Robot-learning labs keep asking us for a ready station on which to record two-handed tasks and then run what was learned. Please design it: a dual-arm tabletop manipulation station, with two arms and their grippers behind the long edge of a worktop, all on a wheeled cart. People teach it by leading the hands, so the arms must feel contact, and an elbow must be able to move aside while its hand stays put. Each arm carries 3 kg at the tool flange, hand included, reaches 750 mm from its shoulder and returns to a spot within 0.2 mm. Both hands must meet over the middle of the worktop. The grippers take things up to 75 mm wide, squeeze with 150 N and keep hold when the power goes. Labs swap hands, so the flange is ISO 9409-1-50-4-M6.

The worktop is at least 1400 × 650 mm, stands 750 to 950 mm high and bears 200 N anywhere. It has to fit our users' bays, 2.4 m square, with the arms parked. The frame stands square to the walls, but the worktop faces the operator across the corner, at 45° to the frame. Keep it under 150 kg. It works indoors, in dry rooms, for full days. The arm controllers are settled: one per arm, 483 × 355 × 89 mm and 7 kg, giving 48 V and 600 W peak. Both ride on board. I want a stop button beside each arm, and either one stops both. If the supply fails while the arms stand still, a hand may sink 50 mm at most, and someone must be able to free a joint without power.

We'll build 50 a year. We're a start-up and need the first ones in users' labs soon, and they will ask for changes to the fit-out. It's a premium product, but we can't sink much into tooling.

The designer's answer:

**What the shoulder has to lift**

The worst pose is an arm stretched out level. With 316 mm from shoulder to elbow, 384 mm from elbow to wrist, and the elbow axis set 82.5 mm forward, the wrist reaches 327 + 393 = 720 mm. The flange adds 138 mm, so it reaches 858 mm.

The payload asks 3 × 9.81 × 0.858 = 25 Nm of the shoulder. I estimate 12.4 kg of moving links at a mean of 0.41 m, another 50 Nm. That makes 75 Nm before any acceleration, and it sizes the large drive. At the wrist, a 2 kg object in the pads sits 264 mm from the pitch axis and asks 5.2 Nm. The hand adds about 2 Nm and the wrist itself somewhat less, so 12 Nm is enough there.

**A worktop on the diagonal**

The arms could stand on the worktop, but every reaction would then shake the board that the work lies on. I put them on 15 mm aluminium plates on the frame instead, 170 mm below the worktop's face. Their axes are 1000 mm apart and 123 mm behind its edge. With the hand pointing down, each arm reaches 800 mm from its axis. The middle of the table is 686 mm from one arm and 726 mm from the other, so the hands can meet.

Turning the worktop by 45° puts the second arm 340 mm behind a 1500 × 750 mm cart. One frame under both arms would be about 1.5 × 1.3 m and wouldn't pass a door. I choose the cart plus a 750 × 490 mm stand for that arm.

The stand can't be left free. A stretched arm tips it with 75 Nm, and the arm's weight, 83 mm behind the front feet, gives back only 17 Nm. The frame would have to weigh 26 kg to supply the rest, and it weighs about 20. A 6 mm plate and a 6 mm bar therefore tie both front corners of the stand to the cart.

Both frames are sawn 30 mm slotted profile with slot nuts. This needs no tooling, and users can add to it. The 1600 × 750 × 18 mm plywood top lies on two bearers and four risers, and the controllers lie on a shelf below.

**Seven joints from two drives**

Six joints would fix the elbow once the hand is placed, so there are seven. Four large drives serve shoulder and elbow, and three small ones serve forearm and wrist.

A planetary gear with 5 arcminutes of play would let the flange wander by 1.2 mm at full reach. I use strain wave gears of 100:1. The large motor gives 1.25 Nm × 100 × 0.7 = 87 Nm at peak and about 75 Nm without end. The small one gives 0.27 × 100 × 0.6 = 16 Nm, limited to 12. A crossed roller bearing, 50 × 80 × 13 mm in the large drive, takes the tilting load at each output.

At 400 large and 300 small drives a year, the housings are turned from 6061 and drilled. Motors, gears, bearings and encoders are bought.

**Feeling a touch**

Motor current is a poor measure of force. Of the 125 Nm that the large motor sends into its gear, 38 are lost, which hides 44 N at full reach. Each output therefore drives the next link through a 7075 ring with four spokes and strain gauges. At 87 Nm a large spoke takes about 630 N at a 5.5 mm arm. On its 7 × 15 mm section that is 28 MPa. The gear's momentary 184 Nm makes it 60, and tilting adds some 25, while 7075-T6 yields at about 500. That is safe but gives a small signal. The amplifier sits directly on the sensor for that reason.

**Holding still without power**

A friction brake would need a magnet that works against some 200 N of spring. A bolt that drops between the six arms of a star on the rotor needs less than 1 N.

A rigid star would pass the rotor's shock into the gear, so it is clamped between bronze faces and slips. In the large drives that happens at 2 × 0.2 × 12 mm × 226 N = 1.08 Nm, or 108 Nm at the joint. This lies above the 87 Nm to be held and below the gear's momentary 184 Nm.

The price is play: the star may turn by 60° before it catches, which is 0.6° at the joint. Three arms would double that, and a stretched hand would sink by more than 90 mm. Plugged 7 mm holes let a fork draw the bolts of the first four joints. The last three need a cover taken off.

**Castings used twice**

Milling these curved, hollow links from solid would waste most of the block, and die-casting tools don't pay at this volume. They are cast in A356 round cores, with walls of 3 to 4 mm and 2.5 mm under the covers, and milled only at seats and holes.

The shoulder casting turned over is also the upper arm, and the elbow casting likewise serves twice. Five patterns thus make the seven castings of an arm. The forearm's small drive gets a housing for the large 94 mm seat, so that it fits the same elbow casting.

The shoulder and elbow covers, 200 of each a year, are moulded in PC-ABS. The others are printed in PA12 and need no tool.

**A hand that locks itself**

One flat gear motor turns a worm between two toothed cranks. The lead angle is 2.9°, so friction above 0.05 holds the grip without current. Each finger is a four-bar linkage that keeps the pads parallel. A sprung knuckle lets the tip curl round the work when the inner link is stopped.

The peak of 20.5 Nm is shared by two cranks. Fully open, the lever is 43 mm and the pad gives about 240 N. Closed, it is 57 mm and the pad gives 180 N. The worm takes 20.5 / 0.021 = 980 N of thrust, so a needle thrust bearing backs it. The links are milled from 7075.

**Wires, assembly and repair**

Supply, bus and one enabling wire run from drive to drive through a 9 mm bore in each joint, in plugged sections. Gripper and camera cables run outside, where a lab can change them.

Each drive is built and calibrated on the bench. The arm then grows from the base outward: slip a casting over the drive, set dowel and radial screws, clip the harness, lay in the next drive and close the cover, through which the last radial screws go in. The dowels have a thread by which they are drawn out, so a drive can come out again.

**Check against the brief**

- Payload, 3 kg: met standing still at full stretch, 75 Nm against 87 peak. Nothing is spare for holding it there all day, and an object out in the pads adds about 3 Nm. That is more than the motor gives without end, so the controller ends such holds by the motor's heat and limits acceleration in that pose.
- Reach, 750 mm: met, 858 mm. Hands meeting over the middle: met.
- Return within 0.2 mm, and the feel of contact when led by hand: to be tested.
- Elbow free to move: met by the seventh joint.
- Grip, 75 mm wide: 85 mm opening, met. 150 N: met by calculation, 180 N at worst, but only as a half-second pulse that the worm then holds. Holding under vibration is to be tested.
- Tool flange: met, with four M6 on a 50 mm circle, a 31.5 mm pilot and a 6 mm pin hole.
- Worktop, at least 1400 × 650 mm and 750 to 950 mm high: 1600 × 750 mm at 850 mm, met. 200 N at the worst corner tips with 93 Nm, and both stretched arms add 150. The station's weight resists with at least 450, so it stands. At the corner farthest from a riser the front bearer bends with about 220 Nm, or 26 MPa, and 6063-T6 bears 170. Sag at that corner is to be tested.
- Bay, 2.4 m square: met, about 1.92 × 2.12 m with arms parked. The 45° facing: met. Frame square to the walls: missed, since the cart stands square but the stand is turned with the worktop. It must be set square behind the cart as well, which takes a new arm plate, new ties and a fresh tipping sum; the model below still has it turned. Eight levelling castors give the station its wheels.
- Mass, under 150 kg: met, 131 kg estimated.
- Controllers: met, both lie on the shelf. 600 W is their limit, and one shoulder joint at full torque and speed gives out 228 W and draws about 325 W through its gear, so the joints can't all peak together.
- Stops: cross-linked so that either halts both, met. One beside each arm: met. Both stand to the left of their arms, 211 and 158 mm from the axis, clear of the cables that come down on the right; at the rear of the frames they would be 0.4 m behind the arms. One where the operator stands: missed, since both lie 0.87 m behind the worktop's front edge. A third box, wired in series with one of them, belongs at that edge. Its place clear of the work, its lead and a second gland in the box that it joins have to be worked out, and the model below doesn't have it.
- Sinking, 50 mm: not shown, since the 47 mm calculated at full stretch hang on guessed friction. 0.6° at shoulder, elbow and wrist adds up to 20 mm at the pads. With an object in them the shoulder carries 78 Nm. I count on only 5 Nm of friction in the gear, which loses 38 when it drives. The shoulder then falls with 73 Nm × 0.0105 = 0.77 J into a clutch that has 108 + 5 − 78 = 35 Nm to spare, and slips by another 1.3°, or 22 mm. Elbow and wrist, with some 36 and 9 Nm, slip by about 5 mm more. That makes 20 + 22 + 5 = 47 mm. A bent arm sinks less. A large clutch that slips under 1.05 Nm on the bench, which would make it 49 mm, isn't fitted. With no friction in the gear, though, the hand would sink 52 mm. A stiffer disc spring that slips at 120 Nm would bring that down to 44 mm; it has to be worked out and isn't in the model yet. At the shoulder's full 150°/s an arm of the star passes the bolt every 4 ms, too fast for it to drop in. A drive that loses power in motion therefore shorts its windings in pulses, which slow the motor and feed the board, and lets the bolt go below 30°/s. Whether the friction in gear and clutch is as assumed, whether the gear bears the shorted motor's jolt, and whether the bolt finds the gaps, at rest and in motion, must be tried. No station may go to a lab before these trials are passed and it has the third stop box and a square stand.
- Freeing by hand: met, but slow at the last three joints. A stretched arm drops once its shoulder is free, so someone must first take its weight, about 87 N at the flange. A warning beside the hole has to be added.
- Full days of work: to be tested, since the motors sit in closed links and can shed their heat only through the castings.
- 50 a year with little tooling: patterns, two cover moulds and a small mould for the keypad's silicone mat remain. Not costed, so whether that is little stays open until they are quoted. First stations soon: open too, until the makers of patterns, moulds and gears give their lead times.

design.py (build123d, millimetres) builds the pieces and their assembly, and ends with product, the parts list, where each made piece names the folder of its shop programs. Its other words: bodies: what moves as one, the first standing still; joins: how the copies of a body hold; joints: a tree, each at 0 in the pose drawn; stops: copies that meet at the end of a range; loops: pins that close a linkage; couples: gears, screws, belts and cables; springs: their two ends; order: each copy with the way it comes from, and how far; show: about six seconds of the product at work; carries: the load of its use; yearly: how many are made in a year; spec: the ratings, loads, sizes and flows of such a product; drives: what moves each axis; tools: tool points with their payload; harnesses: wires and cables with their ends, holds and runs, cut to length. Part 1 of 5:

FILE: design.py
"""Dual-arm tabletop station: two seven-axis torque-sensing arms with two-finger grippers behind a tabletop on a profile cart."""

import math
from functools import cache
from types import SimpleNamespace

from build123d import *


# ---------------------------------------------------------------- sizes: axes
SHOULDER_HEIGHT, UPPER_ARM, FOREARM = 333, 316, 384
ELBOW_OFFSET, WRIST_OFFSET, FLANGE_DROP = 82.5, 88, 107
AXES = [  # step from the last link's origin, direction, range, degrees a second
    ((0, 0, SHOULDER_HEIGHT), (0, 0, 1), (-166, 166), 150),
    ((0, 0, 0), (0, 1, 0), (-105, 105), 150),
    ((0, 0, UPPER_ARM), (0, 0, 1), (-166, 166), 150),
    ((ELBOW_OFFSET, 0, 0), (0, -1, 0), (-176, -7), 150),
    ((-ELBOW_OFFSET, 0, FOREARM), (0, 0, 1), (-165, 165), 301),
    ((0, 0, 0), (0, -1, 0), (25, 265), 239),
    ((WRIST_OFFSET, 0, 0), (0, 0, -1), (-175, 175), 301),
]
POSE = {"near": (-19, 17, 13, -101.5, -5, 112, 2), "far": (-18, 17.5, 25.5, -102, -2.5, 111.5, -18.5)}
BASE_SEAM, SHOULDER_SEAM, ELBOW_SEAM, HAND_SEAM, FLANGE_SEAM = 140, 193, 123, 30, 52
FOREARM_SEAM = FOREARM - ELBOW_SEAM
SEAM_GAP = 0.5  # each link ends this far short of its joint's seam

# ---------------------------------------------------------------- sizes: skins
ARM_R, BARREL_R, DOME_R, HAND_R, FLANGE_R = 57, 55, 52, 44, 44
SHOULDER_DOME, ELBOW_DOME = 78, 68  # from the arm's middle plane to the centre of each barrel's dome
LINK_WALL, BASE_WALL, COVER_WALL, COVER_GAP = {"shoulder": 3, "elbow": 3, "forearm": 3.5, "wrist": 4}, 4, 2.2, 0.5
SUNK, SUNK_WALL, WALL_LAP = COVER_WALL + COVER_GAP, 2.5, 4  # the wall under a cover, and how far it laps the outer one
# A flowing link is a chain of round limbs (end, radius, end, radius, blend into the limbs before). It is lofted through sections
# that stand on the spine, point toward the rail and contain the direction "across". The scoop (radius, distance past the seam) clears the next link.
SHOULDER = SimpleNamespace(
    limbs=[((0, 0, -300), ARM_R, (0, 0, -122), ARM_R, 0), ((0, -7, -117), 48, (0, -SHOULDER_DOME, -1), DOME_R - 1, 110), ((0, -SHOULDER_DOME, 0), DOME_R, (0, SHOULDER_DOME * 2, 0), 3 * BARREL_R - 2 * DOME_R, 14)],
    spine=[(0, 0, -215), (0, 0, -125), (0, -10, -70), (0, -85, -25), (0, -35, 10), (0, 55, 0)],
    rail=[(0, 90, -215), (0, 90, -110), (0, 90, -70), (0, 90, -72), (0, 90, -72), (0, 90, -72)],
    across=(1, 0, 0), scoop=[(57, 0), (66, 10), (76, 40), (96, 70)])
ELBOW = SimpleNamespace(
    limbs=[((0, 0, -300), ARM_R, (0, 0, -110), ARM_R, 0), ((0, 0, -110), ARM_R, (0, 0, -78), 54, 0), ((4, 6, -82), 48, (ELBOW_OFFSET - 1, ELBOW_DOME, -1), DOME_R - 2, 60),
           ((ELBOW_OFFSET, ELBOW_DOME, 0), DOME_R, (ELBOW_OFFSET, -ELBOW_DOME * 2, 0), 3 * BARREL_R - 2 * DOME_R, 20)],
    spine=[(0, 0, -175), (0, 0, -85), (25, 5, -50), (70, 55, -20), (90, 25, 10), (ELBOW_OFFSET, -75, 0)],
    rail=[(0, -110, -175), (0, -110, -90), (36, -110, -50), (36, -110, -50), (36, -110, -50), (36, -110, -50)],
    across=(5, 0, -3), scoop=[(57, 0), (62, 8), (69, 40), (82, 70)])
FLOWING = {"shoulder": SHOULDER, "elbow": ELBOW}
FOREARM_ROWS = [  # oval sections: y and z of the inner edge, y and z of the outer edge, half height
    (-57, -285, 57, -285, 57), (-57, -260, 57, -260, 57), (-57, -232, 57, -232, 57), (-53, -207, 61, -206, 55.5), (-37, -182, 71, -180, 50), (-7, -160, 83, -155, 42),
    (26, -139, 94, -131, 33), (48, -115, 104, -107, 26), (56, -88, 113, -82, 24), (56, -64, 125, -54, 28), (52, -51, 135, -26, 36), (48, -46, 140, 2, 42),
    (45, -44, 130, 27, 44), (41, -44, 108, 42, 44), (36, -44, 81, 44, 44), (30, -44, 54, 44, 44), (20, -44, 28, 44, 44), (6, -44, 6, 44, 44)]
BASE_FRONT, BASE_REAR, BASE_HALF = 72, 154, 95
BASE_ROWS = [(0, BASE_REAR, BASE_FRONT, BASE_HALF, 3.2), (22, 153, 71, 91, 3), (48, 148, 69, 82, 2.7), (71, 133, 66, 74, 2.4), (94, 102, 63, 67, 2.1), (116, 62, 61, 61, 2)]  # height, rear, front, half width, fullness
RING_FOOT, RING_TOP, RING_R = 116, 149, 64
RING_PEG, RING_HOOK = SimpleNamespace(d=4, length=3, z=127), SimpleNamespace(length=13, thick=1.4, high=12, barb=0.6, play=0.2)
COLUMN_ROWS = [(FLANGE_R, -FLANGE_SEAM), (FLANGE_R, -31), (47, -19), (48.5, 10), (47, 40), (41, 65), (32, 83)]  # radius, height
KEYPAD_HEIGHT, KEYPAD_TILT = 66, 10
CAP_ROWS = [(HAND_SEAM, HAND_R, 68, 7, 50), (-14, HAND_R, 68, 7, 50), (-28, HAND_R, 54, 3, 46), (-42, 41, 32, 0, 40), (-53, 34, 22, 0, 31), (-58, 28, 20, 0, 24)]  # y, rear radius; front circle's x, z and radius

# Each link is a cast tube. Its half that faces +x is the skin; the other half lies sunk under a cover, and has hand holes to the plugs.
# The short wrist link is a half shell that faces +y, with both seat rings.
ELBOW_PARTING = (35, -45, 25)  # the elbow's parting steps across the offset: direction of the step, and where it starts and ends
ELBOW_LAND = (29, 47, -66)  # a flat in that step for a cover screw
FOREARM_SPLIT = -100  # seam between the forearm's two covers
COVER_SCREWS = {  # where the cover's bosses meet the casting's
    "shoulder": [(0, 48.5, -143), (0, -48.5, -143), (0, -107, 32)],
    "elbow": [(0, -48, -84), ELBOW_LAND, (ELBOW_OFFSET, 96, 33), (ELBOW_OFFSET, 104, -24)],
    "forearm": [(0, 48, -222), (0, -47, -222), (0, 90, -118), (0, 104, -80), (0, 123.5, -34)],
    "wrist": [(127, 0, 30), (25, 0, 39), (24, 0, -35)],
}
BACK_SCREWS = {"forearm": [(0, -29.5, -187)]}  # from the casting's side into the cover
HAND_HOLES = {  # inner end and radius
    "shoulder": [((-12, -88, -6), 28), ((-25, -4, -124), 24)],
    "elbow": [((ELBOW_OFFSET, 135, 15), 60)],
    "forearm": [((-8, 96, 0), 24), ((-25, 8, -203), 22)],
}
LEDGES = {"shoulder": (1, -63.5, 23), "elbow": (-1, -37, 0)}  # side, height and slope of the flat over which the cover's scoop slides on
BOSS_R, WELL_BOSS_R, WELL_FLOOR, NOTCH_R, RING_LIP = 4.5, 6, 4, 8.5, 3
RADIAL_ANGLES = (60, -60, 120, -120)  # screws from a link into a drive
DOWEL_ANGLE, DOWEL_L, DOWEL_TONGUE, DOWEL_SIDE = 105, 10, 6.4, {"shoulder": (-1, -1), "elbow": (1, 1), "forearm": (1, 1), "wrist": (1, -1)}  # a flatted dowel in a keyway clocks each seat and carries its torque
# The brakes of J1 to J4 are let go without power by a fork, through holes with red plugs. The same hole in a link's twin has a white plug.
UNLOCK_WAY, UNLOCK_D = (26, -19, 41), 7  # from the middle of the shoulder's dome to J2's hole
ELBOW_UNLOCK_WAY, BASE_UNLOCK, UPPER_ARM_UNLOCK = (-33, 36, 18), ((0, 82, 48), (0, 1, 0.37)), (0, -20.5, -94)  # those of J4, J1 and J3
# Cast posts with screwed P-clips hold the inside harness; the driver reaches each through a hole in the sunk wall.
CLAMP_POSTS = {"base": [(-95, 8, 50)], "shoulder": [(30, -28, -89), (22, -74, -52)], "elbow": [(72, 54, -50)], "forearm": [(20, 42, -160), (12, 98, -48)], "wrist": [(39, 3, 30)]}
CLIP_SIDES = [[(0, (0, -1, 0))], [(0, (0, -3, -4)), (1, (0, -4, -4))], [(1, (0, 3, 4))], [(0, (0, 0, -1))], [(0, (0, 0, -1))], [(0, (0, 4, -2)), (1, (0, 4, -2))], [(0, (-2, 0, 4))]]  # in base and links: post, and the way from it to the eye
P_CLIP = SimpleNamespace(reach=7.5, bore_r=2.1, wall=1, width=7, foot=2, access_r=12)
BASE_BOLTS, BASE_FOOT, RECESS_R = [(20, 77), (20, -77), (-108, 64), (-108, -64)], 12, 8
BASE_SOCKET = (-BASE_REAR - 3, 0, 30)
KEYPAD_R, KEYPAD_OPENING, KEYPAD_RIM, KEYPAD_T, KEY_WEB = 39.5, 33, 9, 3, 0.8
KEYPAD_NOSE = SimpleNamespace(r=44.3, slope=0.45, drop=7, thick=1.6, half=19)  # the bezel's tongue over the front of the wrist
KEY_CENTRE, KEY_RINGS, KEY_GAP = -6, (5.5, 7, 17, 19.5, 30), 1.6  # middle key, four arrow keys, three front keys
KEY_SPOTS = [(0, 0), *((12, a) for a in (0, 90, 180, 270)), *((25, a) for a in (-50, 0, 50))]  # radius and angle about the middle key
KEY_LIGHT, KEY_LIGHT_SLOT = (-26, 0), (9, 1.8)  # status light
KEYPAD_SCREWS, KEY_BOARD_R, KEY_BOARD_DROP, KEY_PLUG = [(-17, 19), (-17, -19)], 30, 3.1, (-16, 0)
# Tool flange ISO 9409-1-50-4-M6
TOOL_FLANGE_R, TOOL_PILOT_R, TOOL_CIRCLE_R, TOOL_ANGLES = 31.5, 15.75, 25, (45, 135, 225, 315)
FLANGE_FLOOR = -97
GRIP_TURN, GRIP_HALF, GRIP_WALL, GRIP_SADDLE = -45, 33, 2.5, 3.5
TOP_BUTTON, SIDE_BUTTON = (22, 11, 11), (28, 20, 13)  # length, and width at each end
GRIP_PROFILE = [(20, -61), (47, -62), (96, -76), (96, -96), (20, -96)]
# Straps on the upper arm and round the forearm's neck hold the outside cables, with a clip behind the elbow and one on the plate.
STRAP_R, STRAP_T, STRAP_W, STRAP_EYE, CABLE_EYE, EYE_MOUTH = 58, 1.2, 4.6, 64.5, (5, 6.5), 2.5  # the cables snap in through the mouth
STRAP_Z, STRAP_TURN = 157, {"near": 130, "far": 57}
NECK_STRAP = 0.457  # share of the way through the forearm's sections
NECK_LEAN, NECK_EYE, NECK_WAY = (0, 0.22, 1), (19.2, 109.3, -90.5), (0, 0.25, 1)
CLIP_AT, CLIP_HEIGHT, SADDLE_Z, SADDLE_TURN = {"near": (-60, 130), "far": (55, 130)}, 8, -117.5, -55
GRIP_SCREWS, GRIP_SCREW_Z, GRIP_LEAD_Z = (58, -58), -86, -84

# ---------------------------------------------------------------- sizes: drives
# A drive's z is its axis: the seam is z = 0, the motor lies below it and the torque sensor above.
LARGE_SEAT = SimpleNamespace(r=47, depth=25, lip_r=45, screw_z=17, screw=5, length=12, dowel=6, keyway=(5, 7, 7), head_r=50.8, counterbore=10.5, plate_z=10, window_r=40)
SMALL_SEAT = SimpleNamespace(r=36, depth=20, lip_r=34.5, screw_z=14, screw=4, length=10, dowel=4, keyway=(3, 6, 6), head_r=40.8, counterbore=8.5, plate_z=8, window_r=30)
LARGE = SimpleNamespace(
    name="Large", bearing=(25, 40, 13), lip=5, hub_r=28, seal_r=33, retainer_r=43.5, spoke=7, gear_r=42.5, cup_r=31.7, gear_z=(-25, -32), gear_circle=38.5, gear_screw=(4, 60),
    gear_angles=range(0, 360, 45), retainer_angles=range(0, 360, 60), boss=(20, 3), hub_circle=15, hub_screw=(5, 30), hub_angles=(18, 54, 126, 162, 198, 234, 306, 342), hub_pin=(6, 24),
    ring_pin_angles=(22.5, 202.5), stator=(21, 34.5, 30.5), magnet=(15, 20), lead_r=30, clutch_spring=(0.5, 0.7))
SMALL = SimpleNamespace(
    name="Small", bearing=(15, 27.5, 10), lip=3.5, hub_r=18, seal_r=22, retainer_r=32, spoke=4, gear_r=32, cup_r=21.6, gear_z=(-20, -25), gear_circle=28.5, gear_screw=(3, 40),
    gear_angles=(30, 150, 210, 330), retainer_angles=range(0, 360, 90), boss=(15, 2), hub_circle=11, hub_screw=(4, 25), hub_angles=(45, 135, 225, 315), hub_pin=(4, 18),
    ring_pin_angles=(0, 180), stator=(15.5, 25, 16.5), magnet=(11, 10), lead_r=22, clutch_spring=(0.35, 0.5))
for core in (LARGE, SMALL):
    core.cup_z = -core.bearing[2] - 2  # the flexspline's closed end
    core.foot_z = core.cup_z + core.lip  # the output bearing stands on the hub's lip
    core.top_z = core.foot_z + core.bearing[2]
    core.wall_z = core.gear_z[1] - 6.5  # the stator's seat
    core.end_z = core.wall_z - core.stator[2] - 2  # the motor housing's end
    core.back_z = core.end_z - 4  # the bearing disc's back
DRIVES = [("Large", LARGE, LARGE_SEAT)] * 4 + [("Forearm", SMALL, LARGE_SEAT)] + [("Small", SMALL, SMALL_SEAT)] * 2
GEAR_RATIO, HUB_PIN_ANGLES, RING_PIN = 100, (90, 270), (3, 10)
KEYWAY_CORNER, KEYWAY_PLAY = 1.3, 0.02
GAUGE_ROOT, GAUGE_SIZE = 3.9, (2, 3)  # from the hub to where a spoke's flank turns straight; a gauge's length and height
SLIP, BOND, PRESS, LEAD_IN = 0.02, 0.03, 0.006, 0.5  # on the radius: play of a slip fit and of a bonded seat, grip of a bearing's seat; lead-in chamfer
FLOAT, HUB_GRIP, PLUG_GRIP, DOWEL_GRIP = 0.01, 0.009, 0.045, 0.02  # play of a floating ring, grip of a hub and of a plastic plug, on the radius; grip of a dowel, across
RETAINER_T, CLAMP_T, SENSOR_BOSS, PILOT_R = 4, 1.5, (17.5, 3.5), 7.5
NIP = 0.1  # each ring of an output bearing stands this proud of its seat, so that the screws clamp the ring
ROTOR_BEARING, REAR_BEARING_Z = (8.5, 13, 5), 2  # 6803, sealed on both sides; the rear one floats on a wave washer, this far inside the disc's back
TUBE_BEARING, TUBE_BEARING_Z, TUBE_SEAL = (5, 7.5, 4), 3, (7, 3)  # 6700 and a lip seal 10x14x3, in the rotor shaft's two ends
GROMMET_BORE_R, GROMMET_L, TUBE_LEAD_IN = 1.75, 6, (0.3, 1.2)
SHAFT_BORE_R, TUBE_R, TUBE_WALL, SLEEVE_R, ABUTMENT_R, LIP_R = 6.5, 5, 0.5, 10, 9.9, 11.5
STAR_R, STAR_HUB_R, STAR_T, STAR_ARM, STAR_DROP = 22, 16.5, 1.8, 20, 1.5
# Slip clutch: a disc spring clamps the star between the sleeve's flange and a washer, both bronze, against a ring in the sleeve's groove.
# Each stack is measured, and its shim is peeled to give the spring its height within 0.03; the slip torque is then tried.
CLUTCH_R, CLUTCH_WASHER_T, CLUTCH_STACK, CLUTCH_RING_T, CLUTCH_GROOVE = 14, 1.5, 4.6, 1, (9.5, 1.1)
CLUTCH_WASHER_Z = -STAR_DROP - STAR_T - CLUTCH_WASHER_T
CLUTCH_RING_Z = -STAR_DROP - CLUTCH_STACK - CLUTCH_RING_T
CLUTCH_FLATS, CLUTCH_FLATS_PLAY, CLUTCH_FLATS_Z = 18.8, 0.2, -3  # two flats turn the washer with the sleeve, so that only the star slips
BOLT_AT, BOLT_R, BOLT_LENGTH, BOLT_TAIL_R, BOLT_CLEAR = (0, 20.5), 2.5, 12, 1, 0.5
BOLT_STROKE = STAR_DROP + STAR_T + BOLT_CLEAR
MAGNET_R, MAGNET_DEPTH, MAGNET_FEET, SPRING_ROOM = 5.5, 23, [(10, 26), (-10, 26)], 5.5
BOARD_T, BOARD_R, BOARD_HOLE_R, SPACER_H = 1.6, 33, 7, 12
SCALE_Z = 3.6 - SPACER_H  # the rotor ring's face, 2 mm over its reader
BOARD_SCREWS, LEAD_ANGLE, LEAD_SLOT = [(28.5, 0), (-28.5, 0), (0, -28.5)], 300, 7
SCREW_RELIEF = (3, 1)  # in the small motor housing's end, for the tips of the disc's screws, whichever way round it is fitted
DRIVE_PLUGS = {"bus": (15.5, -1), "shaft": (-16.5, -5), "motor": (0, 16.5), "brake": (14, -17)}  # on the board, whose y runs against the drive's
AMPLIFIER_R, AMPLIFIER_SCREWS = 32.5, [(14, 0), (-14, 0)]
AMPLIFIER_PEGS = [(8.43, 3.75), (8.43, -3.75)]  # of the Nano-Fit 105314 socket, from the middle of its pins
AMPLIFIER_PLUGS = {"shaft": (-12, -22.2), "bus": (0, 23.5), "keypad": (13, 18), "grip": (-23, 0), "gauges": (23, 0)}
BUS_NETS, SENSOR_NETS, PHASES, BRAKE_NETS = ("+48V", "GND", "BUS_A", "BUS_B", "ENABLE1"), ("+3V3", "SDA", "SCL"), ("PHASE_U", "PHASE_V", "PHASE_W"), ("BRAKE_FEED", "BRAKE")
BUTTON_NETS = ("MODE", "GND", "GUIDE", "GND", "ENABLE1", "GND", "ENABLE2", "+3V3")  # the enabling channels switch opposite poles, so that no one short closes both
MOTOR_AMPS, BRAKE_OHMS = {"Large": 7.7, "Small": 3.6}, 96  # without end, at the rated torque

# ---------------------------------------------------------------- sizes: gripper
# Its z runs from the tool flange to the tips, and the fingers open along x.
GRIPPER_R, COUPLING_T, HOUSING_TOP, HOUSING_FLOOR, HOUSING_FLAT = 37.5, 11, 46, 5, 36
HOUSING_SCREW_R, HOUSING_ANGLES, HOUSING_ROOM = 31.5, (68, 112, 248, 292), (34, 26)
NOSE_HALF, NOSE_SLOT, PALM = 14, 10, 84
NOSE_SIDE = [(34, HOUSING_TOP), (37.5, 58), (37.5, 70), (18, PALM)]
CRANK_PIVOT, INNER_PIVOT, FINGER_SPAN, KNUCKLE = (31, 66), (13, 72.5), (37.5, 43), (62.5, 62)
KNUCKLE_TRAVEL, HEEL, WEB_X, SPRING_SLOT = 25, 15, 6.5, (6.6, 7.7)  # the slot's width, and its floor behind the pin
KNUCKLES = ("knuckle 1", "knuckle 2")
KNUCKLE_SPRING = SimpleNamespace(wire=1, r=3, pitch=1.1, turns=4, leg=7, splay=30, preload=30)  # 60 N mm at rest
LINK_T, LINK_PLAY, COUPLER_W, COUPLER_EDGE, INNER_W, EYE_R, PIN_D = 14, 0.2, 27, 1.5, 38, 5.5, 4
FINGER_TRAVEL, OPENING = 46.1, 85
TIP_W, TIP_T, TIP_Z, PAD_T, POST_T, TIP_SCREWS = 22, 5.5, (123, 160), 1.5, 5, [(4, 129), (-4, 129)]
MODULE, WHEEL_TEETH, WORM_R, WORM_Z, SECTOR_T, SECTOR_TEETH, SECTOR_PIN = 1, 42, 10, (56, 72.5), 8, range(-4, 5), 10
WORM_BEARING, GRIP_THRUST, SPREAD_THRUST = (2.5, 5.5, 5), (3, 9.5, 4), (3, 6, 4.5)  # 685, AXK0619 with two washers, F6-12M
WORM_HUB_R, THRUST_ROOM = 6.5, (12.5, 2.5)  # the lower thrust bearing stands on the motor's boss, free in this counterbore
GEARMOTOR_R, GEARMOTOR_L, GEARMOTOR_BOSS_R, GEARMOTOR_BOSS, GEARMOTOR_SCREWS = 21.5, 30, 5, 3, [(0, 18), (0, -18)]
THROAT_RIM = 0.7  # the sector's rim over its throat
SHIM_T, WORM_FLOAT = 0.5, 0.4  # the shim is peeled to leave the worm 0.05 of end play; room over the worm's bearing
LIGHT_Z, LIGHT_R, LIGHT_Y = 17, 1.5, -23.7  # the status light, and its lamp on the board
NOSE_SCREWS = [(x, y) for x in (-25, 25) for y in (-10.6, 10.6)]
COUPLING_DOWELS, NOSE_DOWELS, BODY_DOWEL = [(5.5, 31), (-5.5, -31)], [(17, 10.6), (-17, -10.6)], (3, 8)
PALM_COVER_R, PALM_COVER_TOP, PALM_COVER_FOOT, PALM_WALL, PALM_SEAT, PALM_SCREWS = 18, 88.5, 77.5, 2, 2.5, [(10.5, 10.4), (-10.5, -10.4)]
GEARMOTOR_LEAD_ANGLE, LEAD_NOTCH, GRIPPER_SPACER_H = 30, (6, 3.5), 8  # the notch's width, and its depth beside the motor
GRIPPER_BOARD_SCREWS, GRIPPER_PLUGS = [(x, y) for x in (-17, 17) for y in (-21, 21)], {"supply": (-24.5, -13), "motor": (24.5, 13)}
GRIPPER_NETS, GEARMOTOR_NETS = ("+24V", "BUS_A", "GND", "BUS_B"), ("+24V", "GND", "MOTOR_RX", "MOTOR_TX")
GRIPPER_SOCKET_Z, BRACKET_SCREWS = 19, [(5, 27), (-5, 27)]
CAMERA_SIZE, CAMERA_AT, CAMERA_TILT, BRACKET_T, BRACKET_FOOT = (42, 42, 23), (0, -65, 50), 22, 6, 7
CAMERA_SCREWS, CAMERA_SOCKET = [(10, -4), (-10, -4)], (9, 12)
CAMERA_PLUG, CAMERA_PLUG_L, LOCK_SCREWS = (21, 8, 12), 20, (-7.5, 7.5)  # USB Type-C locking plug, two M2 screws 15 apart
GRIPPER_TURN = {"near": 0, "far": 180}

# ---------------------------------------------------------------- sizes: station
PROFILE, SLOT_W, SLOT_LIP, SLOT_ROOM, SLOT_DEPTH, CORE_D = 30, 8.2, 2.2, 16.5, 9, 6.8  # 30 series, slot 8
CART_L, CART_W, CART_TOP = 1500, 750, 665
SHELF_TOP, SHELF_T, CASTOR_H = 300, 15, 75  # height over the floor
STAND_ALONG, STAND_BEHIND, STAND_W = 545, 645, 490  # the far arm's stand, from the table's middle
PLATE_T, TIE_T = 15, 6
TABLE_L, TABLE_W, TABLE_T, TABLE_CORNER, TABLE_TURN, TABLE_TOP = 1600, 750, 18, 40, 45, 850
TABLE = Pos(350, -10, 0) * Rot(0, 0, TABLE_TURN)
STAND = TABLE * Pos(STAND_ALONG, STAND_BEHIND, 0)
ARM_ALONG, ARM_BEHIND = {"near": -472, "far": 528}, 498
MOUNT = {arm: TABLE * Pos(u, ARM_BEHIND, CART_TOP + PLATE_T) * Rot(0, 0, -90) for arm, u in ARM_ALONG.items()}
POST_X, POST_Y, STAND_Y = (CART_L - PROFILE) / 2, (CART_W - PROFILE) / 2, (STAND_W - PROFILE) / 2
TOP_RAIL_Z, LOW_RAIL_Z = CART_TOP - PROFILE, SHELF_TOP - SHELF_T - PROFILE / 2
PROPS = [(0, -POST_Y), (0, POST_Y), (290, 0), (540, 0)]
SHELF_SCREWS = [(x, y) for x in (-690, 690) for y in (-POST_Y, POST_Y)]
BEARER_L, BEARER_APART, BEARER_SCREWS = 1400, 300, (-680, -560, 0, 560, 680)
RISER_RAILS = {-1: (-POST_Y, 0), 1: (-POST_Y, POST_Y)}  # the rails on which the front and the rear bearer stand
ANGLE_X, ANGLE_L, ANGLE_T, ANGLE_SCREWS, ANGLE_SLOTS, RUNNER_L = 372, 256, 3, (-82, 0, 82), (-40, 40), 360
ANGLE_SLOT, ANGLE_WASHER = (22, 7), (3.2, 6, 0, 1.6)  # ISO 7089 M6
RUNNER_X = ANGLE_X + (ANGLE_L - PROFILE) / 2
GUSSET, BRACKET, BRACKET_W, BRACKET_WALL = 80, 42, 28, 5
NEAR_PLATE = [(-678, 25), (-465, 25), (-465, -110), (-225, -110), (-225, 375), (-678, 375)]
NEAR_PLATE_SCREWS = [(-400, 0), (-300, 0), (-640, POST_Y), (-330, POST_Y)]
NEAR_PLATE_GRID = [(x, y) for x in (-655, -605, -555) for y in (120, 170, 220, 270)]
FAR_PLATE = [(320, 400), (680, 400), (680, 945), (320, 945)]  # along the table and behind it
FAR_PLATE_SCREWS = [(u, STAND_BEHIND + v) for u in (375, 655) for v in (-STAND_Y, STAND_Y)]
TIE_SCREWS = ((215, 290), (190, 400))  # along the stand's front rail, and along the cart's rear rail
TIE_BAR_L, TIE_BAR_EDGE = 530, 0.5  # between its screws, and its chamfer; it ties the stand's other front corner to the cart, so that the arm can't turn the stand
STOP_BOX, NEAR_STOP, FAR_STOP = (72, 72, 50), (-RUNNER_X, -141, 90), (370, 498, 180)  # place and turn; the near one stands on a runner
STOP_GLAND_Z = 19
HUB_SIZE, HUB_AT, CAMERA_POST_AT, CAMERA_POST = (125, 28, 50), (392, 795), (-265, 345), (165, 55)
HUB_PORTS = {"near": (-1, 15, "USB-A"), "scene": (-1, 35, "USB-A"), "far": (1, 35, "USB-A"), "host": (1, 15, "USB-C")}  # end, height and socket
USB_SOCKETS = {"USB-A": (9, 12.5, 5), "USB-C": (6.5, 8.6, 2.8)}  # deep, wide and high
TRIPOD_THREAD, SCENE_SOCKET = (6.35, 1.27), (30, 13, 14)  # 1/4-20 UNC; USB-C
CONTROLLER_PORTS = (-75, -25, 25, 75, 125)  # in its side: stop link M12, gripper M8, stop button M12, mains C14, Ethernet RJ45
FANS, FAN_R, GRILLE_PITCH, GRILLE_HOLE = (-70, 150), 35, 7, 5
CONTROLLER_SIZE, CONTROLLER_AT = (483, 355, 89), {"near": (-385, 85, -14), "far": (420, 196, 180)}


# ---------------------------------------------------------------- helpers
ON_FLOOR = (Align.CENTER, Align.CENTER, Align.MIN)
HANGING = (Align.CENTER, Align.CENTER, Align.MAX)


def polar(r, angle, *z):
    return (r * math.cos(math.radians(angle)), r * math.sin(math.radians(angle)), *z)


def spot(place, *point):
    return tuple((place * Pos(*point)).position)


def way(place, *direction):
    return tuple((place * Pos(*direction)).position - place.position)


def frame(origin, x, z):
    return Plane(origin, x_dir=x, z_dir=z).location


def largest(shape):
    return shape.solids().sort_by(SortBy.VOLUME)[-1]


def rod(start, along, r, length):
    return Solid.make_cylinder(r, length, Plane(start, z_dir=along))


def chamfered(corners):
    """An outline in which each corner with a third number is broken by that much."""
    out = []
    for before, corner, after in zip([corners[-1], *corners], corners, [*corners[1:], corners[0]]):
        for other in (before, after) if len(corner) == 3 else (None,):
            share = corner[2] / math.dist(corner[:2], other[:2]) if other else 0
            out.append(tuple(c + (o - c) * share for c, o in zip(corner[:2], other or corner)))
    return out


def shape(corners, plane=Plane.XY, radius=0):
    with BuildSketch(plane) as sketch:
        points = chamfered(corners)
        clockwise = sum(a[0] * b[1] - a[1] * b[0] for a, b in zip(points, points[1:] + points[:1])) < 0
        Polygon(*(points[::-1] if clockwise else points), align=None)
        if radius:
            fillet(sketch.vertices(), radius)
    return sketch.sketch


def half_section(corners):
    """The sketch of a turned piece from its corners (radius, z, chamfer)."""
    return shape(corners, Plane.XZ)


def band(r0, r1, z0, z1, edge=0):
    return [(r, z, edge) if edge else (r, z) for r, z in ((r0, z0), (r1, z0), (r1, z1), (r0, z1))]


UP, DOWN = (0, 0, 1), (0, 0, -1)
PITCH = {2: 0.4, 2.5: 0.45, 3: 0.5, 4: 0.7, 5: 0.8, 6: 1, 8: 1.25}
CLEAR = {2: 2.4, 2.5: 2.9, 3: 3.4, 4: 4.5, 5: 5.5, 6: 6.6, 8: 9}


def hole(at, along, d, depth, **more):
    return dict(at=tuple(at), along=tuple(along), d=d, depth=depth, **more)


def tapped(at, along, size, thread, depth=None, pitch=None):
    fine, pitch = {"pitch": pitch} if pitch else {}, pitch or PITCH[size]
    return hole(at, along, round(size - pitch + 0.001, 2 if size < 3 else 1), depth or thread + 3 * pitch, tap=size, tap_depth=thread, **fine)


def drills(holes):
    """What the holes take away; threads at their major diameter."""
    return [rod(h["at"], h["along"], h[d] / 2, h[depth]) for h in holes for d, depth in (("d", "depth"), ("tap", "tap_depth")) if d in h]


def link_frames(arm):
    frames = [MOUNT[arm]]
    for (step, axis, _, _), angle in zip(AXES, POSE[arm]):
        frames.append(frames[-1] * Pos(*step) * Rot(*(angle * c for c in axis)))
    return frames


# ---------------------------------------------------------------- skins
def bezier(points, t):
    points = [Vector(p) for p in points]
    while len(points) > 1:
        points = [a + (b - a) * t for a, b in zip(points, points[1:])]
    return points[0]


def blended(first, second, radius):
    """Distance and normal of two surfaces that meet in a fillet of that radius."""
    (a, u), (b, v) = sorted((first, second))
    reach = radius * (1 - sum(p * q for p, q in zip(u, v)))
    if b - a >= reach:
        return a, u
    h = 1 - (b - a) / reach
    normal = [p + (q - p) * h / 2 for p, q in zip(u, v)]
    return a - h * h * reach / 4, [c / math.hypot(*normal) for c in normal]


def outside(form, point, wall):
    """How far a point lies outside a flowing link, or outside the room that a wall leaves in it."""
    near = None
    for a, ra, b, rb, blend in form.limbs:
        length = math.dist(a, b)
        along, taper = sum((p - i) * (j - i) for p, i, j in zip(point, a, b)) / length, (rb - ra) / length
        aside = math.sqrt(max(math.dist(point, a) ** 2 - along ** 2, 0))
        t = min(max((along + aside * taper / math.sqrt(1 - taper ** 2)) / length, 0), 1)
        ray = [p - i - (j - i) * t for p, i, j in zip(point, a, b)]
        far = math.hypot(*ray) + 1e-9
        limb = (far - ra - (rb - ra) * t + wall, [c / far for c in ray])
        near = blended(near, limb, blend and blend + wall) if near else limb
    return near[0]


def on_skin(form, start, direction, wall=0.0):
    """Where a ray from inside a flowing link meets its skin."""
    start, direction = tuple(start), tuple(Vector(direction).normalized())
    at = lambda s: [p + s * d for p, d in zip(start, direction)]
    reached, step = 0, 6
    while step > 1e-4:
        if reached < 250 and outside(form, at(reached + step), wall) < 0:
            reached += step
        else:
            step /= 2
    return Vector(at(reached))


def skin_normal(form, point):
    return Vector([outside(form, tuple(point + step), 0) - outside(form, tuple(point - step), 0) for step in ((1, 0, 0), (0, 1, 0), UP)]).normalized()


def loop(points):
    return Edge.make_spline([Vector(p) for p in points], periodic=True, parameters=list(range(len(points) + 1)))


def outline(ring, first):
    """A smooth outline through the points, in four quarters. The first of a loft has faint corners, which keep the loft from twisting."""
    n, quarter = len(ring), list(range(len(ring) // 4 + 1))
    slope = lambda i: (ring[(i + 1) % n] - ring[(i - 1) % n]) * (2 / 3) - (ring[(i + 2) % n] - ring[(i - 2) % n]) / 12
    return Wire([Edge.make_spline([ring[(a + i) % n] for i in quarter], None if first else [slope(a), slope(a + n // 4)], parameters=quarter, scale=False) for a in range(0, n, n // 4)])


def flowing(form, wall, sections=40, points=32):
    """The loft of a flowing link's skin, or of the room inside a wall."""
    across, outlines = Vector(form.across).normalized(), []
    for k in range(sections):
        middle = bezier(form.spine, k / (sections - 1))
        outward = middle - bezier(form.rail, k / (sections - 1))
        outward = (outward - across * outward.dot(across)).normalized()
        rough = loop([on_skin(form, middle, outward * 1.3 * c - across * s, wall) for c, s in (polar(1, 20 + 7.5 * i) for i in range(48))])
        outlines.append(outline([on_skin(form, middle, rough @ (i / points) - middle, wall) for i in range(points)], k == 0))
    return Solid.make_loft(outlines)


def fair(rows, t):
    """The row at t, from 0 to 1, on a smooth curve that passes through the rows and never overshoots them."""
    k = min(max(int(t * (len(rows) - 1)), 0), len(rows) - 2)
    t, out = t * (len(rows) - 1) - k, []
    for column in zip(*rows):
        rise = [column[min(max(i, 0), len(rows) - 2) + 1] - column[min(max(i, 0), len(rows) - 2)] for i in (k - 1, k, k + 1)]
        p, q = (math.copysign(min(abs(a + b) / 2, 3 * abs(a), 3 * abs(b)), a) if a * b > 0 else 0 for a, b in zip(rise, rise[1:]))
        out.append(column[k] + rise[1] * t * t * (3 - 2 * t) + p * t * (1 - t) ** 2 + q * t * t * (t - 1))
    return out


def forearm_loft(wall, sections=52, points=32):
    def point(t, angle):
        (y0, z0, y1, z1, half), (c, s) = fair(FOREARM_ROWS, t), polar(1, angle)
        return Vector(half * s, (y0 + y1 + (y1 - y0) * c) / 2, (z0 + z1 + (z1 - z0) * c) / 2)

    def inside(t, angle):
        inward = (point(t, angle + 1) - point(t, angle - 1)).cross(point(t + 0.02, angle) - point(t - 0.02, angle)).normalized()
        return point(t, angle) + inward * wall

    return Solid.make_loft([outline([inside(k / (sections - 1), 20 + 360 * i / points) for i in range(points)], k == 0) for k in range(sections)])


def scoop(form, wall):
    """What the next link sweeps beyond a barrel's seam; the seam is z = 0 and the barrel lies below."""
    with BuildPart() as swept:
        with BuildSketch(Plane.XZ):
            with BuildLine():
                curve = [(r + wall, z - SEAM_GAP - wall * (k < 2)) for k, (r, z) in enumerate(form.scoop)]
                curve[0] = (form.scoop[0][0], curve[0][1])
                Spline(*curve, tangents=[(1, 0), (1, 1.5)])
                Polyline(curve[-1], (curve[-1][0], 150), (0, 150), (0, curve[0][1]), curve[0])
            make_face()
        revolve(axis=Axis.Z)
    return swept.part


def past(seat, wall=0.0):
    """All that lies beyond a seat's end face."""
    return seat * Solid.make_cylinder(120, 150, Plane((0, 0, -SEAM_GAP - wall)))


def oval(rear, front, half, fullness, points=24):
    """An outline from -rear to front that is widest at x = 0."""
    out = []
    for k in range(points):
        c, s = math.cos(2 * math.pi * (k + 0.5) / points), math.sin(2 * math.pi * (k + 0.5) / points)
        swell = (abs(c) ** fullness + abs(s) ** fullness) ** (-1 / fullness)
        out.append(((front if c > 0 else rear) * c * swell, half * s * swell))
    return out


# Each link ends in two seats. A seat's z points out of the link, its origin lies on the seam, and it is turned so that a driver reaches all four screws.
SHOULDER_SEATS = [frame((0, 0, -SHOULDER_SEAM), (1, 0, 0), (0, 0, -1)), frame((0, 0, 0), (0, 0, 1), (0, 1, 0))]
ELBOW_SEATS = [frame((0, 0, -ELBOW_SEAM), (1, 0, 0), (0, 0, -1)), frame((ELBOW_OFFSET, 0, 0), (1, 0, 1), (0, -1, 0))]
FOREARM_SEATS = [frame((0, 0, -FOREARM_SEAM), (1, 0, 0), (0, 0, -1)), frame((0, HAND_SEAM, 0), (1, 0, 0), (0, -1, 0))]
WRIST_SEATS = [frame((0, HAND_SEAM, 0), (1, 0, 0), (0, 1, 0)), frame((WRIST_OFFSET, 0, -FLANGE_SEAM), (-1, 0, 0), (0, 0, -1))]
BASE_SEAT = Pos(0, 0, BASE_SEAM)
FLANGE_SEAT = frame((0, 0, -FLANGE_SEAM), (0, 1, 0), (0, 0, 1))
UNLOCKS = {piece: Plane(at, z_dir=out).location for piece, (at, out) in {
    "Base": BASE_UNLOCK,
    "Shoulder link": (Vector(0, -SHOULDER_DOME, 0) + Vector(UNLOCK_WAY).normalized() * DOME_R, UNLOCK_WAY),
    "Shoulder cover": (on_skin(SHOULDER, UPPER_ARM_UNLOCK, (-1, 0, 0)), skin_normal(SHOULDER, on_skin(SHOULDER, UPPER_ARM_UNLOCK, (-1, 0, 0)))),
    "Elbow cover": (on_skin(ELBOW, (ELBOW_OFFSET, ELBOW_DOME, 0), ELBOW_UNLOCK_WAY), ELBOW_UNLOCK_WAY)}.items()}
KEYPAD = Pos(WRIST_OFFSET, 0, KEYPAD_HEIGHT) * Rot(0, KEYPAD_TILT, 0)
LINKS = {  # seats, their sizes, the skin's least radius over each, and the way the casting faces
    "shoulder": (SHOULDER_SEATS, (LARGE_SEAT, LARGE_SEAT), (ARM_R, BARREL_R - 1), (1, 0, 0)),
    "elbow": (ELBOW_SEATS, (LARGE_SEAT, LARGE_SEAT), (ARM_R - 1.3, BARREL_R - 1), (1, 0, 0)),
    "forearm": (FOREARM_SEATS, (LARGE_SEAT, SMALL_SEAT), (ARM_R, HAND_R), (1, 0, 0)),
    "wrist": (WRIST_SEATS, (SMALL_SEAT, SMALL_SEAT), (HAND_R, FLANGE_R), (0, 1, 0)),
}


@cache
def skin(link, wall=0.0):
    """A link's outer body, or the room that a wall leaves in it."""
    roll, pitch = LINKS[link][0]
    if link == "wrist":
        return wrist_skin(wall)
    if link == "forearm":
        return forearm_loft(wall).cut(past(roll, -bool(wall))).cut(pitch * Solid.make_cylinder(56, 50, Plane((0, 0, bool(wall) - SEAM_GAP)))).solid()
    form = FLOWING[link]
    return largest(flowing(form, wall).cut(past(roll, -bool(wall))).cut(pitch * scoop(form, wall)))


def egg(y, rear, x, z, front, points=32):
    """Points round a circle on the wrist's axis and a second one ahead of it."""
    lean, open_by = math.degrees(math.atan2(z, x)), math.degrees(math.acos((rear - front) / math.hypot(x, z)))
    on = lambda cx, cz, r, angle: Vector(cx + polar(r, lean + angle)[0], y, cz + polar(r, lean + angle)[1])
    back, nose = [on(0, 0, rear, a) for a in (open_by, 180, -open_by)], [on(x, z, front, a) for a in (-open_by, 0, open_by)]
    rim = Wire([Edge.make_three_point_arc(*back), Edge.make_line(back[2], nose[0]), Edge.make_three_point_arc(*nose), Edge.make_line(nose[2], back[0])])
    start = rim.param_at_point(nose[1]) + 0.04
    return [rim @ ((start + k / points) % 1) for k in range(points)]


def wrist_skin(wall):
    with BuildPart() as wrist:
        with BuildSketch(Plane.YZ.offset(WRIST_OFFSET)):
            with BuildLine():
                rows = [(wall - r, z) for r, z in COLUMN_ROWS]
                foot = rows[0][1] + SEAM_GAP - bool(wall)
                Spline(*rows[1:], tangents=[(0, 1), (0.6, 1)])
                Polyline(rows[-1], (0, rows[-1][1]), (0, foot), (rows[0][0], foot), rows[1])
            make_face()
        revolve(axis=Axis((WRIST_OFFSET, 0, 0), (0, 0, 1)))
        split(bisect_by=Plane(KEYPAD).offset(-KEYPAD_RIM * bool(wall)), keep=Keep.BOTTOM)
        (seam, *full), (bend, *_) = CAP_ROWS[:2]
        seam -= SEAM_GAP + wall
        rows = [(seam + (bend - seam) * k / 4, *full) for k in range(4)] + [(y + wall * k / 4, *sizes) for k, (y, *sizes) in enumerate(CAP_ROWS[1:])]
        add(Solid.make_loft([outline(egg(y, rear - wall, x, z, front - wall), k == 0) for k, (y, rear, x, z, front) in enumerate(rows)]))
    return wrist.part.solid()


@cache
def base_skin(wall=0.0):
    rows = [(z - bool(wall) * (z == 0), rear - wall * (1 + (z > 50) * 0.7), front - wall, half - wall * 1.1, n) for z, rear, front, half, n in BASE_ROWS]
    return Solid.make_loft([Wire([loop([(x, y, z) for x, y in oval(*sizes)])]) for z, *sizes in rows])


# ---------------------------------------------------------------- links and covers
def cast_side(link, gap=0.0):
    """All that lies on the casting's side of a link's parting."""
    pull = LINKS[link][3]
    if link != "elbow":
        return rod(Vector(pull) * -gap, pull, 600, 300)
    turn, start, end = ELBOW_PARTING
    plane = Plane((-gap, 0, 0), x_dir=(1, 0, 0), z_dir=(0, -polar(1, turn)[0], polar(1, turn)[1]))
    face = shape([(0, -400), (0, start), (ELBOW_OFFSET, end), (ELBOW_OFFSET, 400), (400, 400), (400, -400)], plane.offset(-400)).face()
    return Solid.extrude(face, plane.z_dir * 800).cut(rod(Vector(ELBOW_LAND) - (gap, 0, 0), (-1, 0, 0), WELL_BOSS_R, 30)).solid()


def seat_rings(link, grow=0.0, proud=0.0):
    seats, sizes, radii, _ = LINKS[link]
    return [seat * rod((0, 0, proud - SEAM_GAP), DOWN, r - COVER_WALL - COVER_GAP + grow, size.depth + RING_LIP - SEAM_GAP + proud) for seat, size, r in zip(seats, sizes, radii)]


def seat_bores(seat, size):
    """The cored opening, and the H7 seat with its shoulder and lead-in."""
    lead = Solid.make_cone(size.r + LEAD_IN + 0.3, size.r, LEAD_IN + 0.3, Plane((0, 0, 0.3 - SEAM_GAP), z_dir=DOWN))
    return [seat * rod((0, 0, 0), DOWN, size.lip_r, size.depth + RING_LIP + 1), seat * rod((0, 0, 0), DOWN, size.r, size.depth), seat * lead]


def radial_holes(seat, size, angles=RADIAL_ANGLES, reach=9):
    """Counterbored holes for the screws that hold a drive in its seat."""
    start, holes = size.head_r + reach, []
    for angle in angles:
        at, inward = spot(seat, *polar(start, angle, -size.screw_z)), way(seat, *polar(-1, angle, 0))
        holes += [hole(at, inward, size.counterbore, reach, angle=180), hole(at, inward, CLEAR[size.screw], start - size.r + 2)]
    return holes


def dowel_hole(seat, size, side, reach=7):
    start, angle = size.head_r + reach, side * DOWEL_ANGLE
    return hole(spot(seat, *polar(start, angle, -size.screw_z)), way(seat, *polar(-1, angle, 0)), size.dowel - DOWEL_GRIP, start - size.r + 2, ream=True)


def unlock_holes(piece):
    return [hole(spot(at, 0, 0, 1), way(at, *DOWN), UNLOCK_D, 6) for name, at in UNLOCKS.items() if name == piece]


def link_holes(link):
    seats, sizes, _, pull = LINKS[link]
    holes = [h for seat, size in zip(seats, sizes) for h in radial_holes(seat, size, reach=24 if seat is WRIST_SEATS[0] else 9 if link == "wrist" else 26)]
    holes += [dowel_hole(*row) for row in zip(seats, sizes, DOWEL_SIDE[link])] + [tapped(at, pull, 3, 7.5) for at in COVER_SCREWS[link] + CLAMP_POSTS[link]]
    holes += [hole(at, pull, CLEAR[3], WELL_FLOOR) for at in BACK_SCREWS.get(link, [])]
    return holes + unlock_holes(f"{link.capitalize()} link")


def boss_spots(link):
    return COVER_SCREWS[link] + BACK_SCREWS.get(link, [])


def screw_bosses(link, r, start=-12):
    """Cones with 1 degree of draft on the cover screws' lines, from the casting's boss into the cover."""
    out, draft, cones = -Vector(LINKS[link][3]), math.tan(math.radians(1)), []
    for at in boss_spots(link):
        foot = start if cast_side(link).is_inside(at) else max(start, 0)
        cones.append(Solid.make_cone(r + foot * draft, r + 70 * draft, 70 - foot, Plane(Vector(at) + out * foot, z_dir=out)))
    return cones


def screw_wells(link):
    return [rod(at, -Vector(LINKS[link][3]), CLEAR[3] / 2, 5).fuse(well) for at, well in zip(COVER_SCREWS[link], screw_bosses(link, 3, WELL_FLOOR))]


def back_wells(link):
    return [rod(Vector(at) + (WELL_FLOOR, 0, 0), (1, 0, 0), 3.25, 50) for at in BACK_SCREWS.get(link, [])]


def keypad_opening():
    return KEYPAD * rod((0, 0, 1), DOWN, KEYPAD_OPENING, KEYPAD_RIM + 2)


def ledge(link, wall):
    """What is left open behind a cover's scoop."""
    side, height, slope = LEDGES[link]
    y, z, (run, fall) = -side * (SEAM_GAP + wall), height - wall, polar(150, slope)
    return Solid.extrude(shape([(y, 150), (y, z), (y + side * run, z - fall), (y + side * run, 150)], Plane.YZ.offset(-200)).face(), (400, 0, 0))


@cache
def sunk_skin(link, wall):
    if link not in FLOWING:
        return skin(link, wall)
    roll, pitch = LINKS[link][0]
    body = flowing(FLOWING[link], wall).cut(past(roll, -1))
    if link == "shoulder" or wall == SUNK:  # the elbow's ledge is an open window, over the fifth drive's plugs
        body = body.cut(ledge(link, wall))
    return largest(body.cut(pitch * scoop(ELBOW, wall)) if link == "elbow" else body)


def stepped(link, bare, covered, lap=0):
    """A link's body that lies so far under the skin on its bare side, and so far on its covered side."""
    return (skin(link, bare) & cast_side(link, -lap)).fuse(sunk_skin(link, covered).cut(cast_side(link, -lap))).solid()


def openings(link):
    """The hand holes in the sunk wall, its notches for the cover's bosses, and the ways to the P-clips."""
    return [rod(at, (-1, 0, 0), r, 150) for at, r in HAND_HOLES[link] + [(at, NOTCH_R) for at in boss_spots(link)] + [(at, P_CLIP.access_r) for at in CLAMP_POSTS[link]]]


@cache
def link_outside(link):
    if link == "wrist":
        return skin(link) & cast_side(link)
    (roll, pitch), _, (_, r), _ = LINKS[link]
    body = stepped(link, 0.0, SUNK).cut(past(roll)).cut(*openings(link))
    if link == "forearm":
        return largest(body.cut(pitch * rod((0, 0, -SEAM_GAP), UP, r, 2)))
    return largest(body.fuse(pitch * rod((0, 0, -SEAM_GAP), DOWN, r - SUNK, 4)))  # the ring comes out through the cover


@cache
def link_room(link):
    (seat, _), (size, _), _, pull = LINKS[link]
    solid_end = past(seat, size.depth + RING_LIP - SEAM_GAP)  # no narrow gap is left beside the first ring
    if link == "wrist":
        room, solid_end = skin(link, LINK_WALL[link]), solid_end.cut(rod((WRIST_OFFSET, 0, -100), UP, FLANGE_R + 1, 200))
    else:
        room = stepped(link, LINK_WALL[link], SUNK + SUNK_WALL, WALL_LAP)
    bosses = [rod(Vector(at) - Vector(pull) * 12, pull, BOSS_R if at in COVER_SCREWS[link] else WELL_BOSS_R, 80) for at in boss_spots(link)]
    bosses += [rod(at, pull, BOSS_R, 50) for at in CLAMP_POSTS[link]]
    return largest(room.cut(solid_end).cut(seat_rings(link, 1.4, 2)[1]).cut(*bosses))


def link_casting(link):
    seats, sizes, _, _ = LINKS[link]
    with BuildPart() as casting:
        add(link_outside(link))
        add(link_room(link), mode=Mode.SUBTRACT)
        if link == "wrist":
            add(seat_rings(link))
            add(keypad_opening(), mode=Mode.SUBTRACT)
        for seat, size in zip(seats, sizes):
            add(seat_bores(seat, size), mode=Mode.SUBTRACT)
        add(drills(link_holes(link)) + back_wells(link), mode=Mode.SUBTRACT)
    return largest(casting.part)


@cache
def cover_room(link):
    return largest(skin(link, COVER_WALL).cut(*screw_bosses(link, BOSS_R + 0.3)))

@cache
def link_cover(link):
    seats, _, radii, _ = LINKS[link]
    with BuildPart() as cover:
        add(skin(link))
        add(cast_side(link), mode=Mode.SUBTRACT)
        add(cover_room(link), mode=Mode.SUBTRACT)
        if link == "wrist":
            add(keypad_opening(), mode=Mode.SUBTRACT)
            y, rear, x, _, front = CAP_ROWS[-1]
            with BuildSketch(Plane.XZ.offset(-y)):  # sunk panel in the cap
                add(Face(Wire([loop([(p.X, p.Z) for p in egg(0, rear - 3, x, 0, front - 3)])])))
            extrude(amount=0.8, both=True, mode=Mode.SUBTRACT)
        elif link != "forearm":
            add(seats[1] * rod((0, 0, 0), DOWN, radii[1] - 0.7, 4), mode=Mode.SUBTRACT)
        add(drills([h for h in link_holes(link) if h.get("angle")][4 * (link == "wrist"):] + unlock_holes(f"{link.capitalize()} cover")), mode=Mode.SUBTRACT)
        add(screw_wells(link) + [rod(at, (-1, 0, 0), 1.15, 10) for at in BACK_SCREWS.get(link, [])], mode=Mode.SUBTRACT)
    return largest(cover.part)


def make_shoulder_link():
    return link_casting("shoulder")


def make_elbow_link():
    return link_casting("elbow")


def make_forearm_link():
    return link_casting("forearm")


def make_wrist_link():
    return link_casting("wrist")


def make_shoulder_cover():
    return link_cover("shoulder")


def make_elbow_cover():
    return link_cover("elbow")


def make_forearm_cover():
    with BuildPart() as cover:
        add(link_cover("forearm"))
        split(bisect_by=Plane.XY.offset(FOREARM_SPLIT - 0.2), keep=Keep.BOTTOM)
    return cover.part


def make_hand_cover():
    with BuildPart() as cover:
        add(link_cover("forearm"))
        split(bisect_by=Plane.XY.offset(FOREARM_SPLIT + 0.2), keep=Keep.TOP)
    return cover.part


def make_wrist_cover():
    return link_cover("wrist")


def make_unlock_plug():
    r = UNLOCK_D / 2 + PLUG_GRIP
    return turned([(0, -4), (r, -4, 0.6), (r, 0), (r + 1, 0), (r + 1, 0.8, 0.5), (0, 0.8)])


def bolt_recesses(r, z):
    """They open toward the base's sides."""
    with BuildSketch(Plane.XY.offset(z)) as recesses:
        for x, y in BASE_BOLTS:
            SlotCenterPoint((x, y + math.copysign(20, y)), (x, y), 2 * r)
    return recesses.sketch


@cache
def base_outside():
    with BuildPart() as body:
        add(base_skin())
        with Locations((0, 0, RING_FOOT - 2)):
            Cylinder(ARM_R, BASE_SEAM - SEAM_GAP - RING_FOOT + 2, align=ON_FLOOR)
        with BuildSketch(Plane.YZ.offset(BASE_SOCKET[0])) as pad:  # pad for the socket
            Rectangle(40, BASE_SOCKET[2] + 20, align=(Align.CENTER, Align.MIN))
            fillet(pad.vertices().group_by(Axis.Y)[-1], 15)
        extrude(amount=20)
        extrude(bolt_recesses(RECESS_R, BASE_FOOT), amount=RING_FOOT - BASE_FOOT, mode=Mode.SUBTRACT)
    return body.part.solid()


@cache
def base_room():
    with BuildPart() as room:
        add(base_skin(BASE_WALL))
        split(bisect_by=Plane.XY.offset(RING_FOOT - 6), keep=Keep.BOTTOM)
        extrude(bolt_recesses(RECESS_R + BASE_WALL, -2), amount=RING_FOOT, mode=Mode.SUBTRACT)
        add(rod((0, 0, RING_FOOT - 10), UP, LARGE_SEAT.lip_r, BASE_SEAM - SEAM_GAP - RING_FOOT + 10))
        add([rod(at, UP, BOSS_R, RING_FOOT) for at in CLAMP_POSTS["base"]], mode=Mode.SUBTRACT)
    return largest(room.part)


def base_holes():
    holes = radial_holes(BASE_SEAT, LARGE_SEAT) + [dowel_hole(BASE_SEAT, LARGE_SEAT, 1)] + [hole((*at, 0), UP, CLEAR[8], BASE_FOOT + 1) for at in BASE_BOLTS] + [tapped(BASE_SOCKET, (1, 0, 0), 20, 16, pitch=1.5)]
    holes += [hole((0, side * ARM_R, RING_PEG.z), (0, -side, 0), RING_PEG.d, RING_PEG.length + 1) for side in (1, -1)]
    return holes + [tapped(at, UP, 3, 7.5) for at in CLAMP_POSTS["base"]] + unlock_holes("Base")


def make_base():
    with BuildPart() as base:
        add(base_outside())
        add(base_room(), mode=Mode.SUBTRACT)
        add(seat_bores(BASE_SEAT, LARGE_SEAT)[1:], mode=Mode.SUBTRACT)
        add(drills(base_holes()), mode=Mode.SUBTRACT)
    return base.part


def make_base_ring():
    """Half of the dark ring over the base's seam, arched over the screws. A peg locates it, and its hook clips into the other half; a firm pull parts them."""
    hook, root = RING_HOOK, ARM_R + 0.4
    back, catch = root + hook.thick, 4 - hook.length
    tongue = [(root, 3), (root, -hook.length), (back - 0.4, -hook.length), (back + hook.play + hook.barb, catch - 1), (back + hook.play + hook.barb, catch - 0.4), (back, catch), (back, 3)]
    pocket = [(root - 4, 1), (root - 4, -hook.length - 0.5), (back + 2 * hook.play + hook.barb, -hook.length - 0.5), (back + 2 * hook.play + hook.barb, catch), (back + hook.play, catch), (back + hook.play, 1)]
    with BuildPart() as ring:
        inner = ARM_R + 0.1
        revolve(half_section([(inner, RING_FOOT), (RING_R - 1, RING_FOOT), (RING_R, RING_TOP - 4), (RING_R - 3, RING_TOP), (inner + 1.5, RING_TOP), (inner + 1.5, BASE_SEAM - 1), (inner, BASE_SEAM - 2)]), Axis.Z, 179.6)
        for angle in RADIAL_ANGLES[::2]:
            add(rod((0, 0, BASE_SEAM - LARGE_SEAT.screw_z - 4), polar(1, angle, 0), 14, 80), mode=Mode.SUBTRACT)
        extrude(shape(tongue, Plane.XY.offset(RING_PEG.z)), amount=hook.high / 2, both=True)
        extrude(shape([(-x, -y) for x, y in pocket], Plane.XY.offset(RING_PEG.z)), amount=hook.high / 2 + hook.play, both=True, mode=Mode.SUBTRACT)
        add(rod((0, ARM_R - RING_PEG.length, RING_PEG.z), (0, 1, 0), RING_PEG.d / 2 - 0.1, RING_PEG.length + 1))
    return ring.part


def make_p_clip():
    """Closed round the harness, as its screw draws it."""
    clip, outer = P_CLIP, P_CLIP.bore_r + P_CLIP.wall
    with BuildPart() as piece:
        with BuildSketch(Plane.XZ):
            add(shape(band(-clip.width / 2, clip.reach, 0, clip.foot)))
            with Locations((clip.reach, outer)):
                Circle(outer)
                Circle(clip.bore_r, mode=Mode.SUBTRACT)
        extrude(amount=clip.width / 2, both=True)
        Hole(CLEAR[3] / 2)
    return piece.part


def eye_opening(turn=0):
    with BuildSketch() as opening:
        Circle(CABLE_EYE[0])
        Rectangle(2 * CABLE_EYE[1], EYE_MOUTH, rotation=turn, align=(Align.MIN, Align.CENTER))
    return opening.sketch


def make_cable_strap():
    with BuildPart() as strap:
        with BuildSketch():
            Circle(STRAP_R + STRAP_T)
            with Locations((STRAP_EYE, 0)):
                Circle(CABLE_EYE[1])
                add(eye_opening(), mode=Mode.SUBTRACT)
            Circle(STRAP_R, mode=Mode.SUBTRACT)
        extrude(amount=STRAP_W / 2, both=True)
    return strap.part


def make_neck_strap():
    y0, z0, y1, z1, half = fair(FOREARM_ROWS, NECK_STRAP)
    plane = Plane((0, (y0 + y1) / 2, (z0 + z1) / 2), x_dir=(0, y0 - y1, z0 - z1), z_dir=(0, z0 - z1, y1 - y0))

    def section(grow):
        with BuildSketch(plane) as sketch:
            Ellipse(math.hypot(y1 - y0, z1 - z0) / 2 + 0.45 + grow, half + 0.1 + grow)
        return sketch.sketch

    with BuildPart() as strap:
        extrude(section(STRAP_T), amount=STRAP_W / 2, dir=NECK_LEAN, both=True)
        with BuildSketch(Plane(NECK_EYE, x_dir=(1, 0, 0), z_dir=NECK_WAY)):
            Circle(CABLE_EYE[1])
            add(eye_opening(45), mode=Mode.SUBTRACT)
        extrude(amount=STRAP_W / 2, both=True)
        extrude(section(0), amount=STRAP_W, dir=NECK_LEAN, both=True, mode=Mode.SUBTRACT)
    return strap.part


def make_saddle_clip():
    with BuildPart() as clip:
        with BuildSketch():
            Circle(ARM_R + 2)
            with Locations((STRAP_EYE, 0)):
                Rectangle(30, 26, mode=Mode.INTERSECT)
                Circle(CABLE_EYE[1])
                add(eye_opening(), mode=Mode.SUBTRACT)
            Circle(ARM_R, mode=Mode.SUBTRACT)
        extrude(amount=4, both=True)
    return clip.part


def make_cable_clip():
    with BuildPart() as clip:
        Box(20, 20, 2.5, align=ON_FLOOR)
        with BuildSketch(Plane.YZ):
            with Locations((0, CLIP_HEIGHT)):
                Circle(CABLE_EYE[1])
                add(eye_opening(90), mode=Mode.SUBTRACT)
        extrude(amount=5, both=True)
    return clip.part


def flange_profile():
    top, seat = -FLANGE_SEAM - SEAM_GAP, -FLANGE_SEAM - SMALL_SEAT.depth
    return [(0, FLANGE_FLOOR + 1), (28, FLANGE_FLOOR + 1), (SMALL_SEAT.lip_r, FLANGE_FLOOR + 5), (SMALL_SEAT.lip_r, seat), (SMALL_SEAT.r, seat), (SMALL_SEAT.r, top, LEAD_IN), (FLANGE_R, top, LEAD_IN),
            (FLANGE_R, FLANGE_FLOOR - 3, 2), (TOOL_FLANGE_R, FLANGE_FLOOR - 3), (TOOL_FLANGE_R, -FLANGE_DROP, LEAD_IN), (TOOL_PILOT_R, -FLANGE_DROP, LEAD_IN), (TOOL_PILOT_R, 6 - FLANGE_DROP), (11, 6 - FLANGE_DROP), (11, FLANGE_FLOOR + 1)][1:]
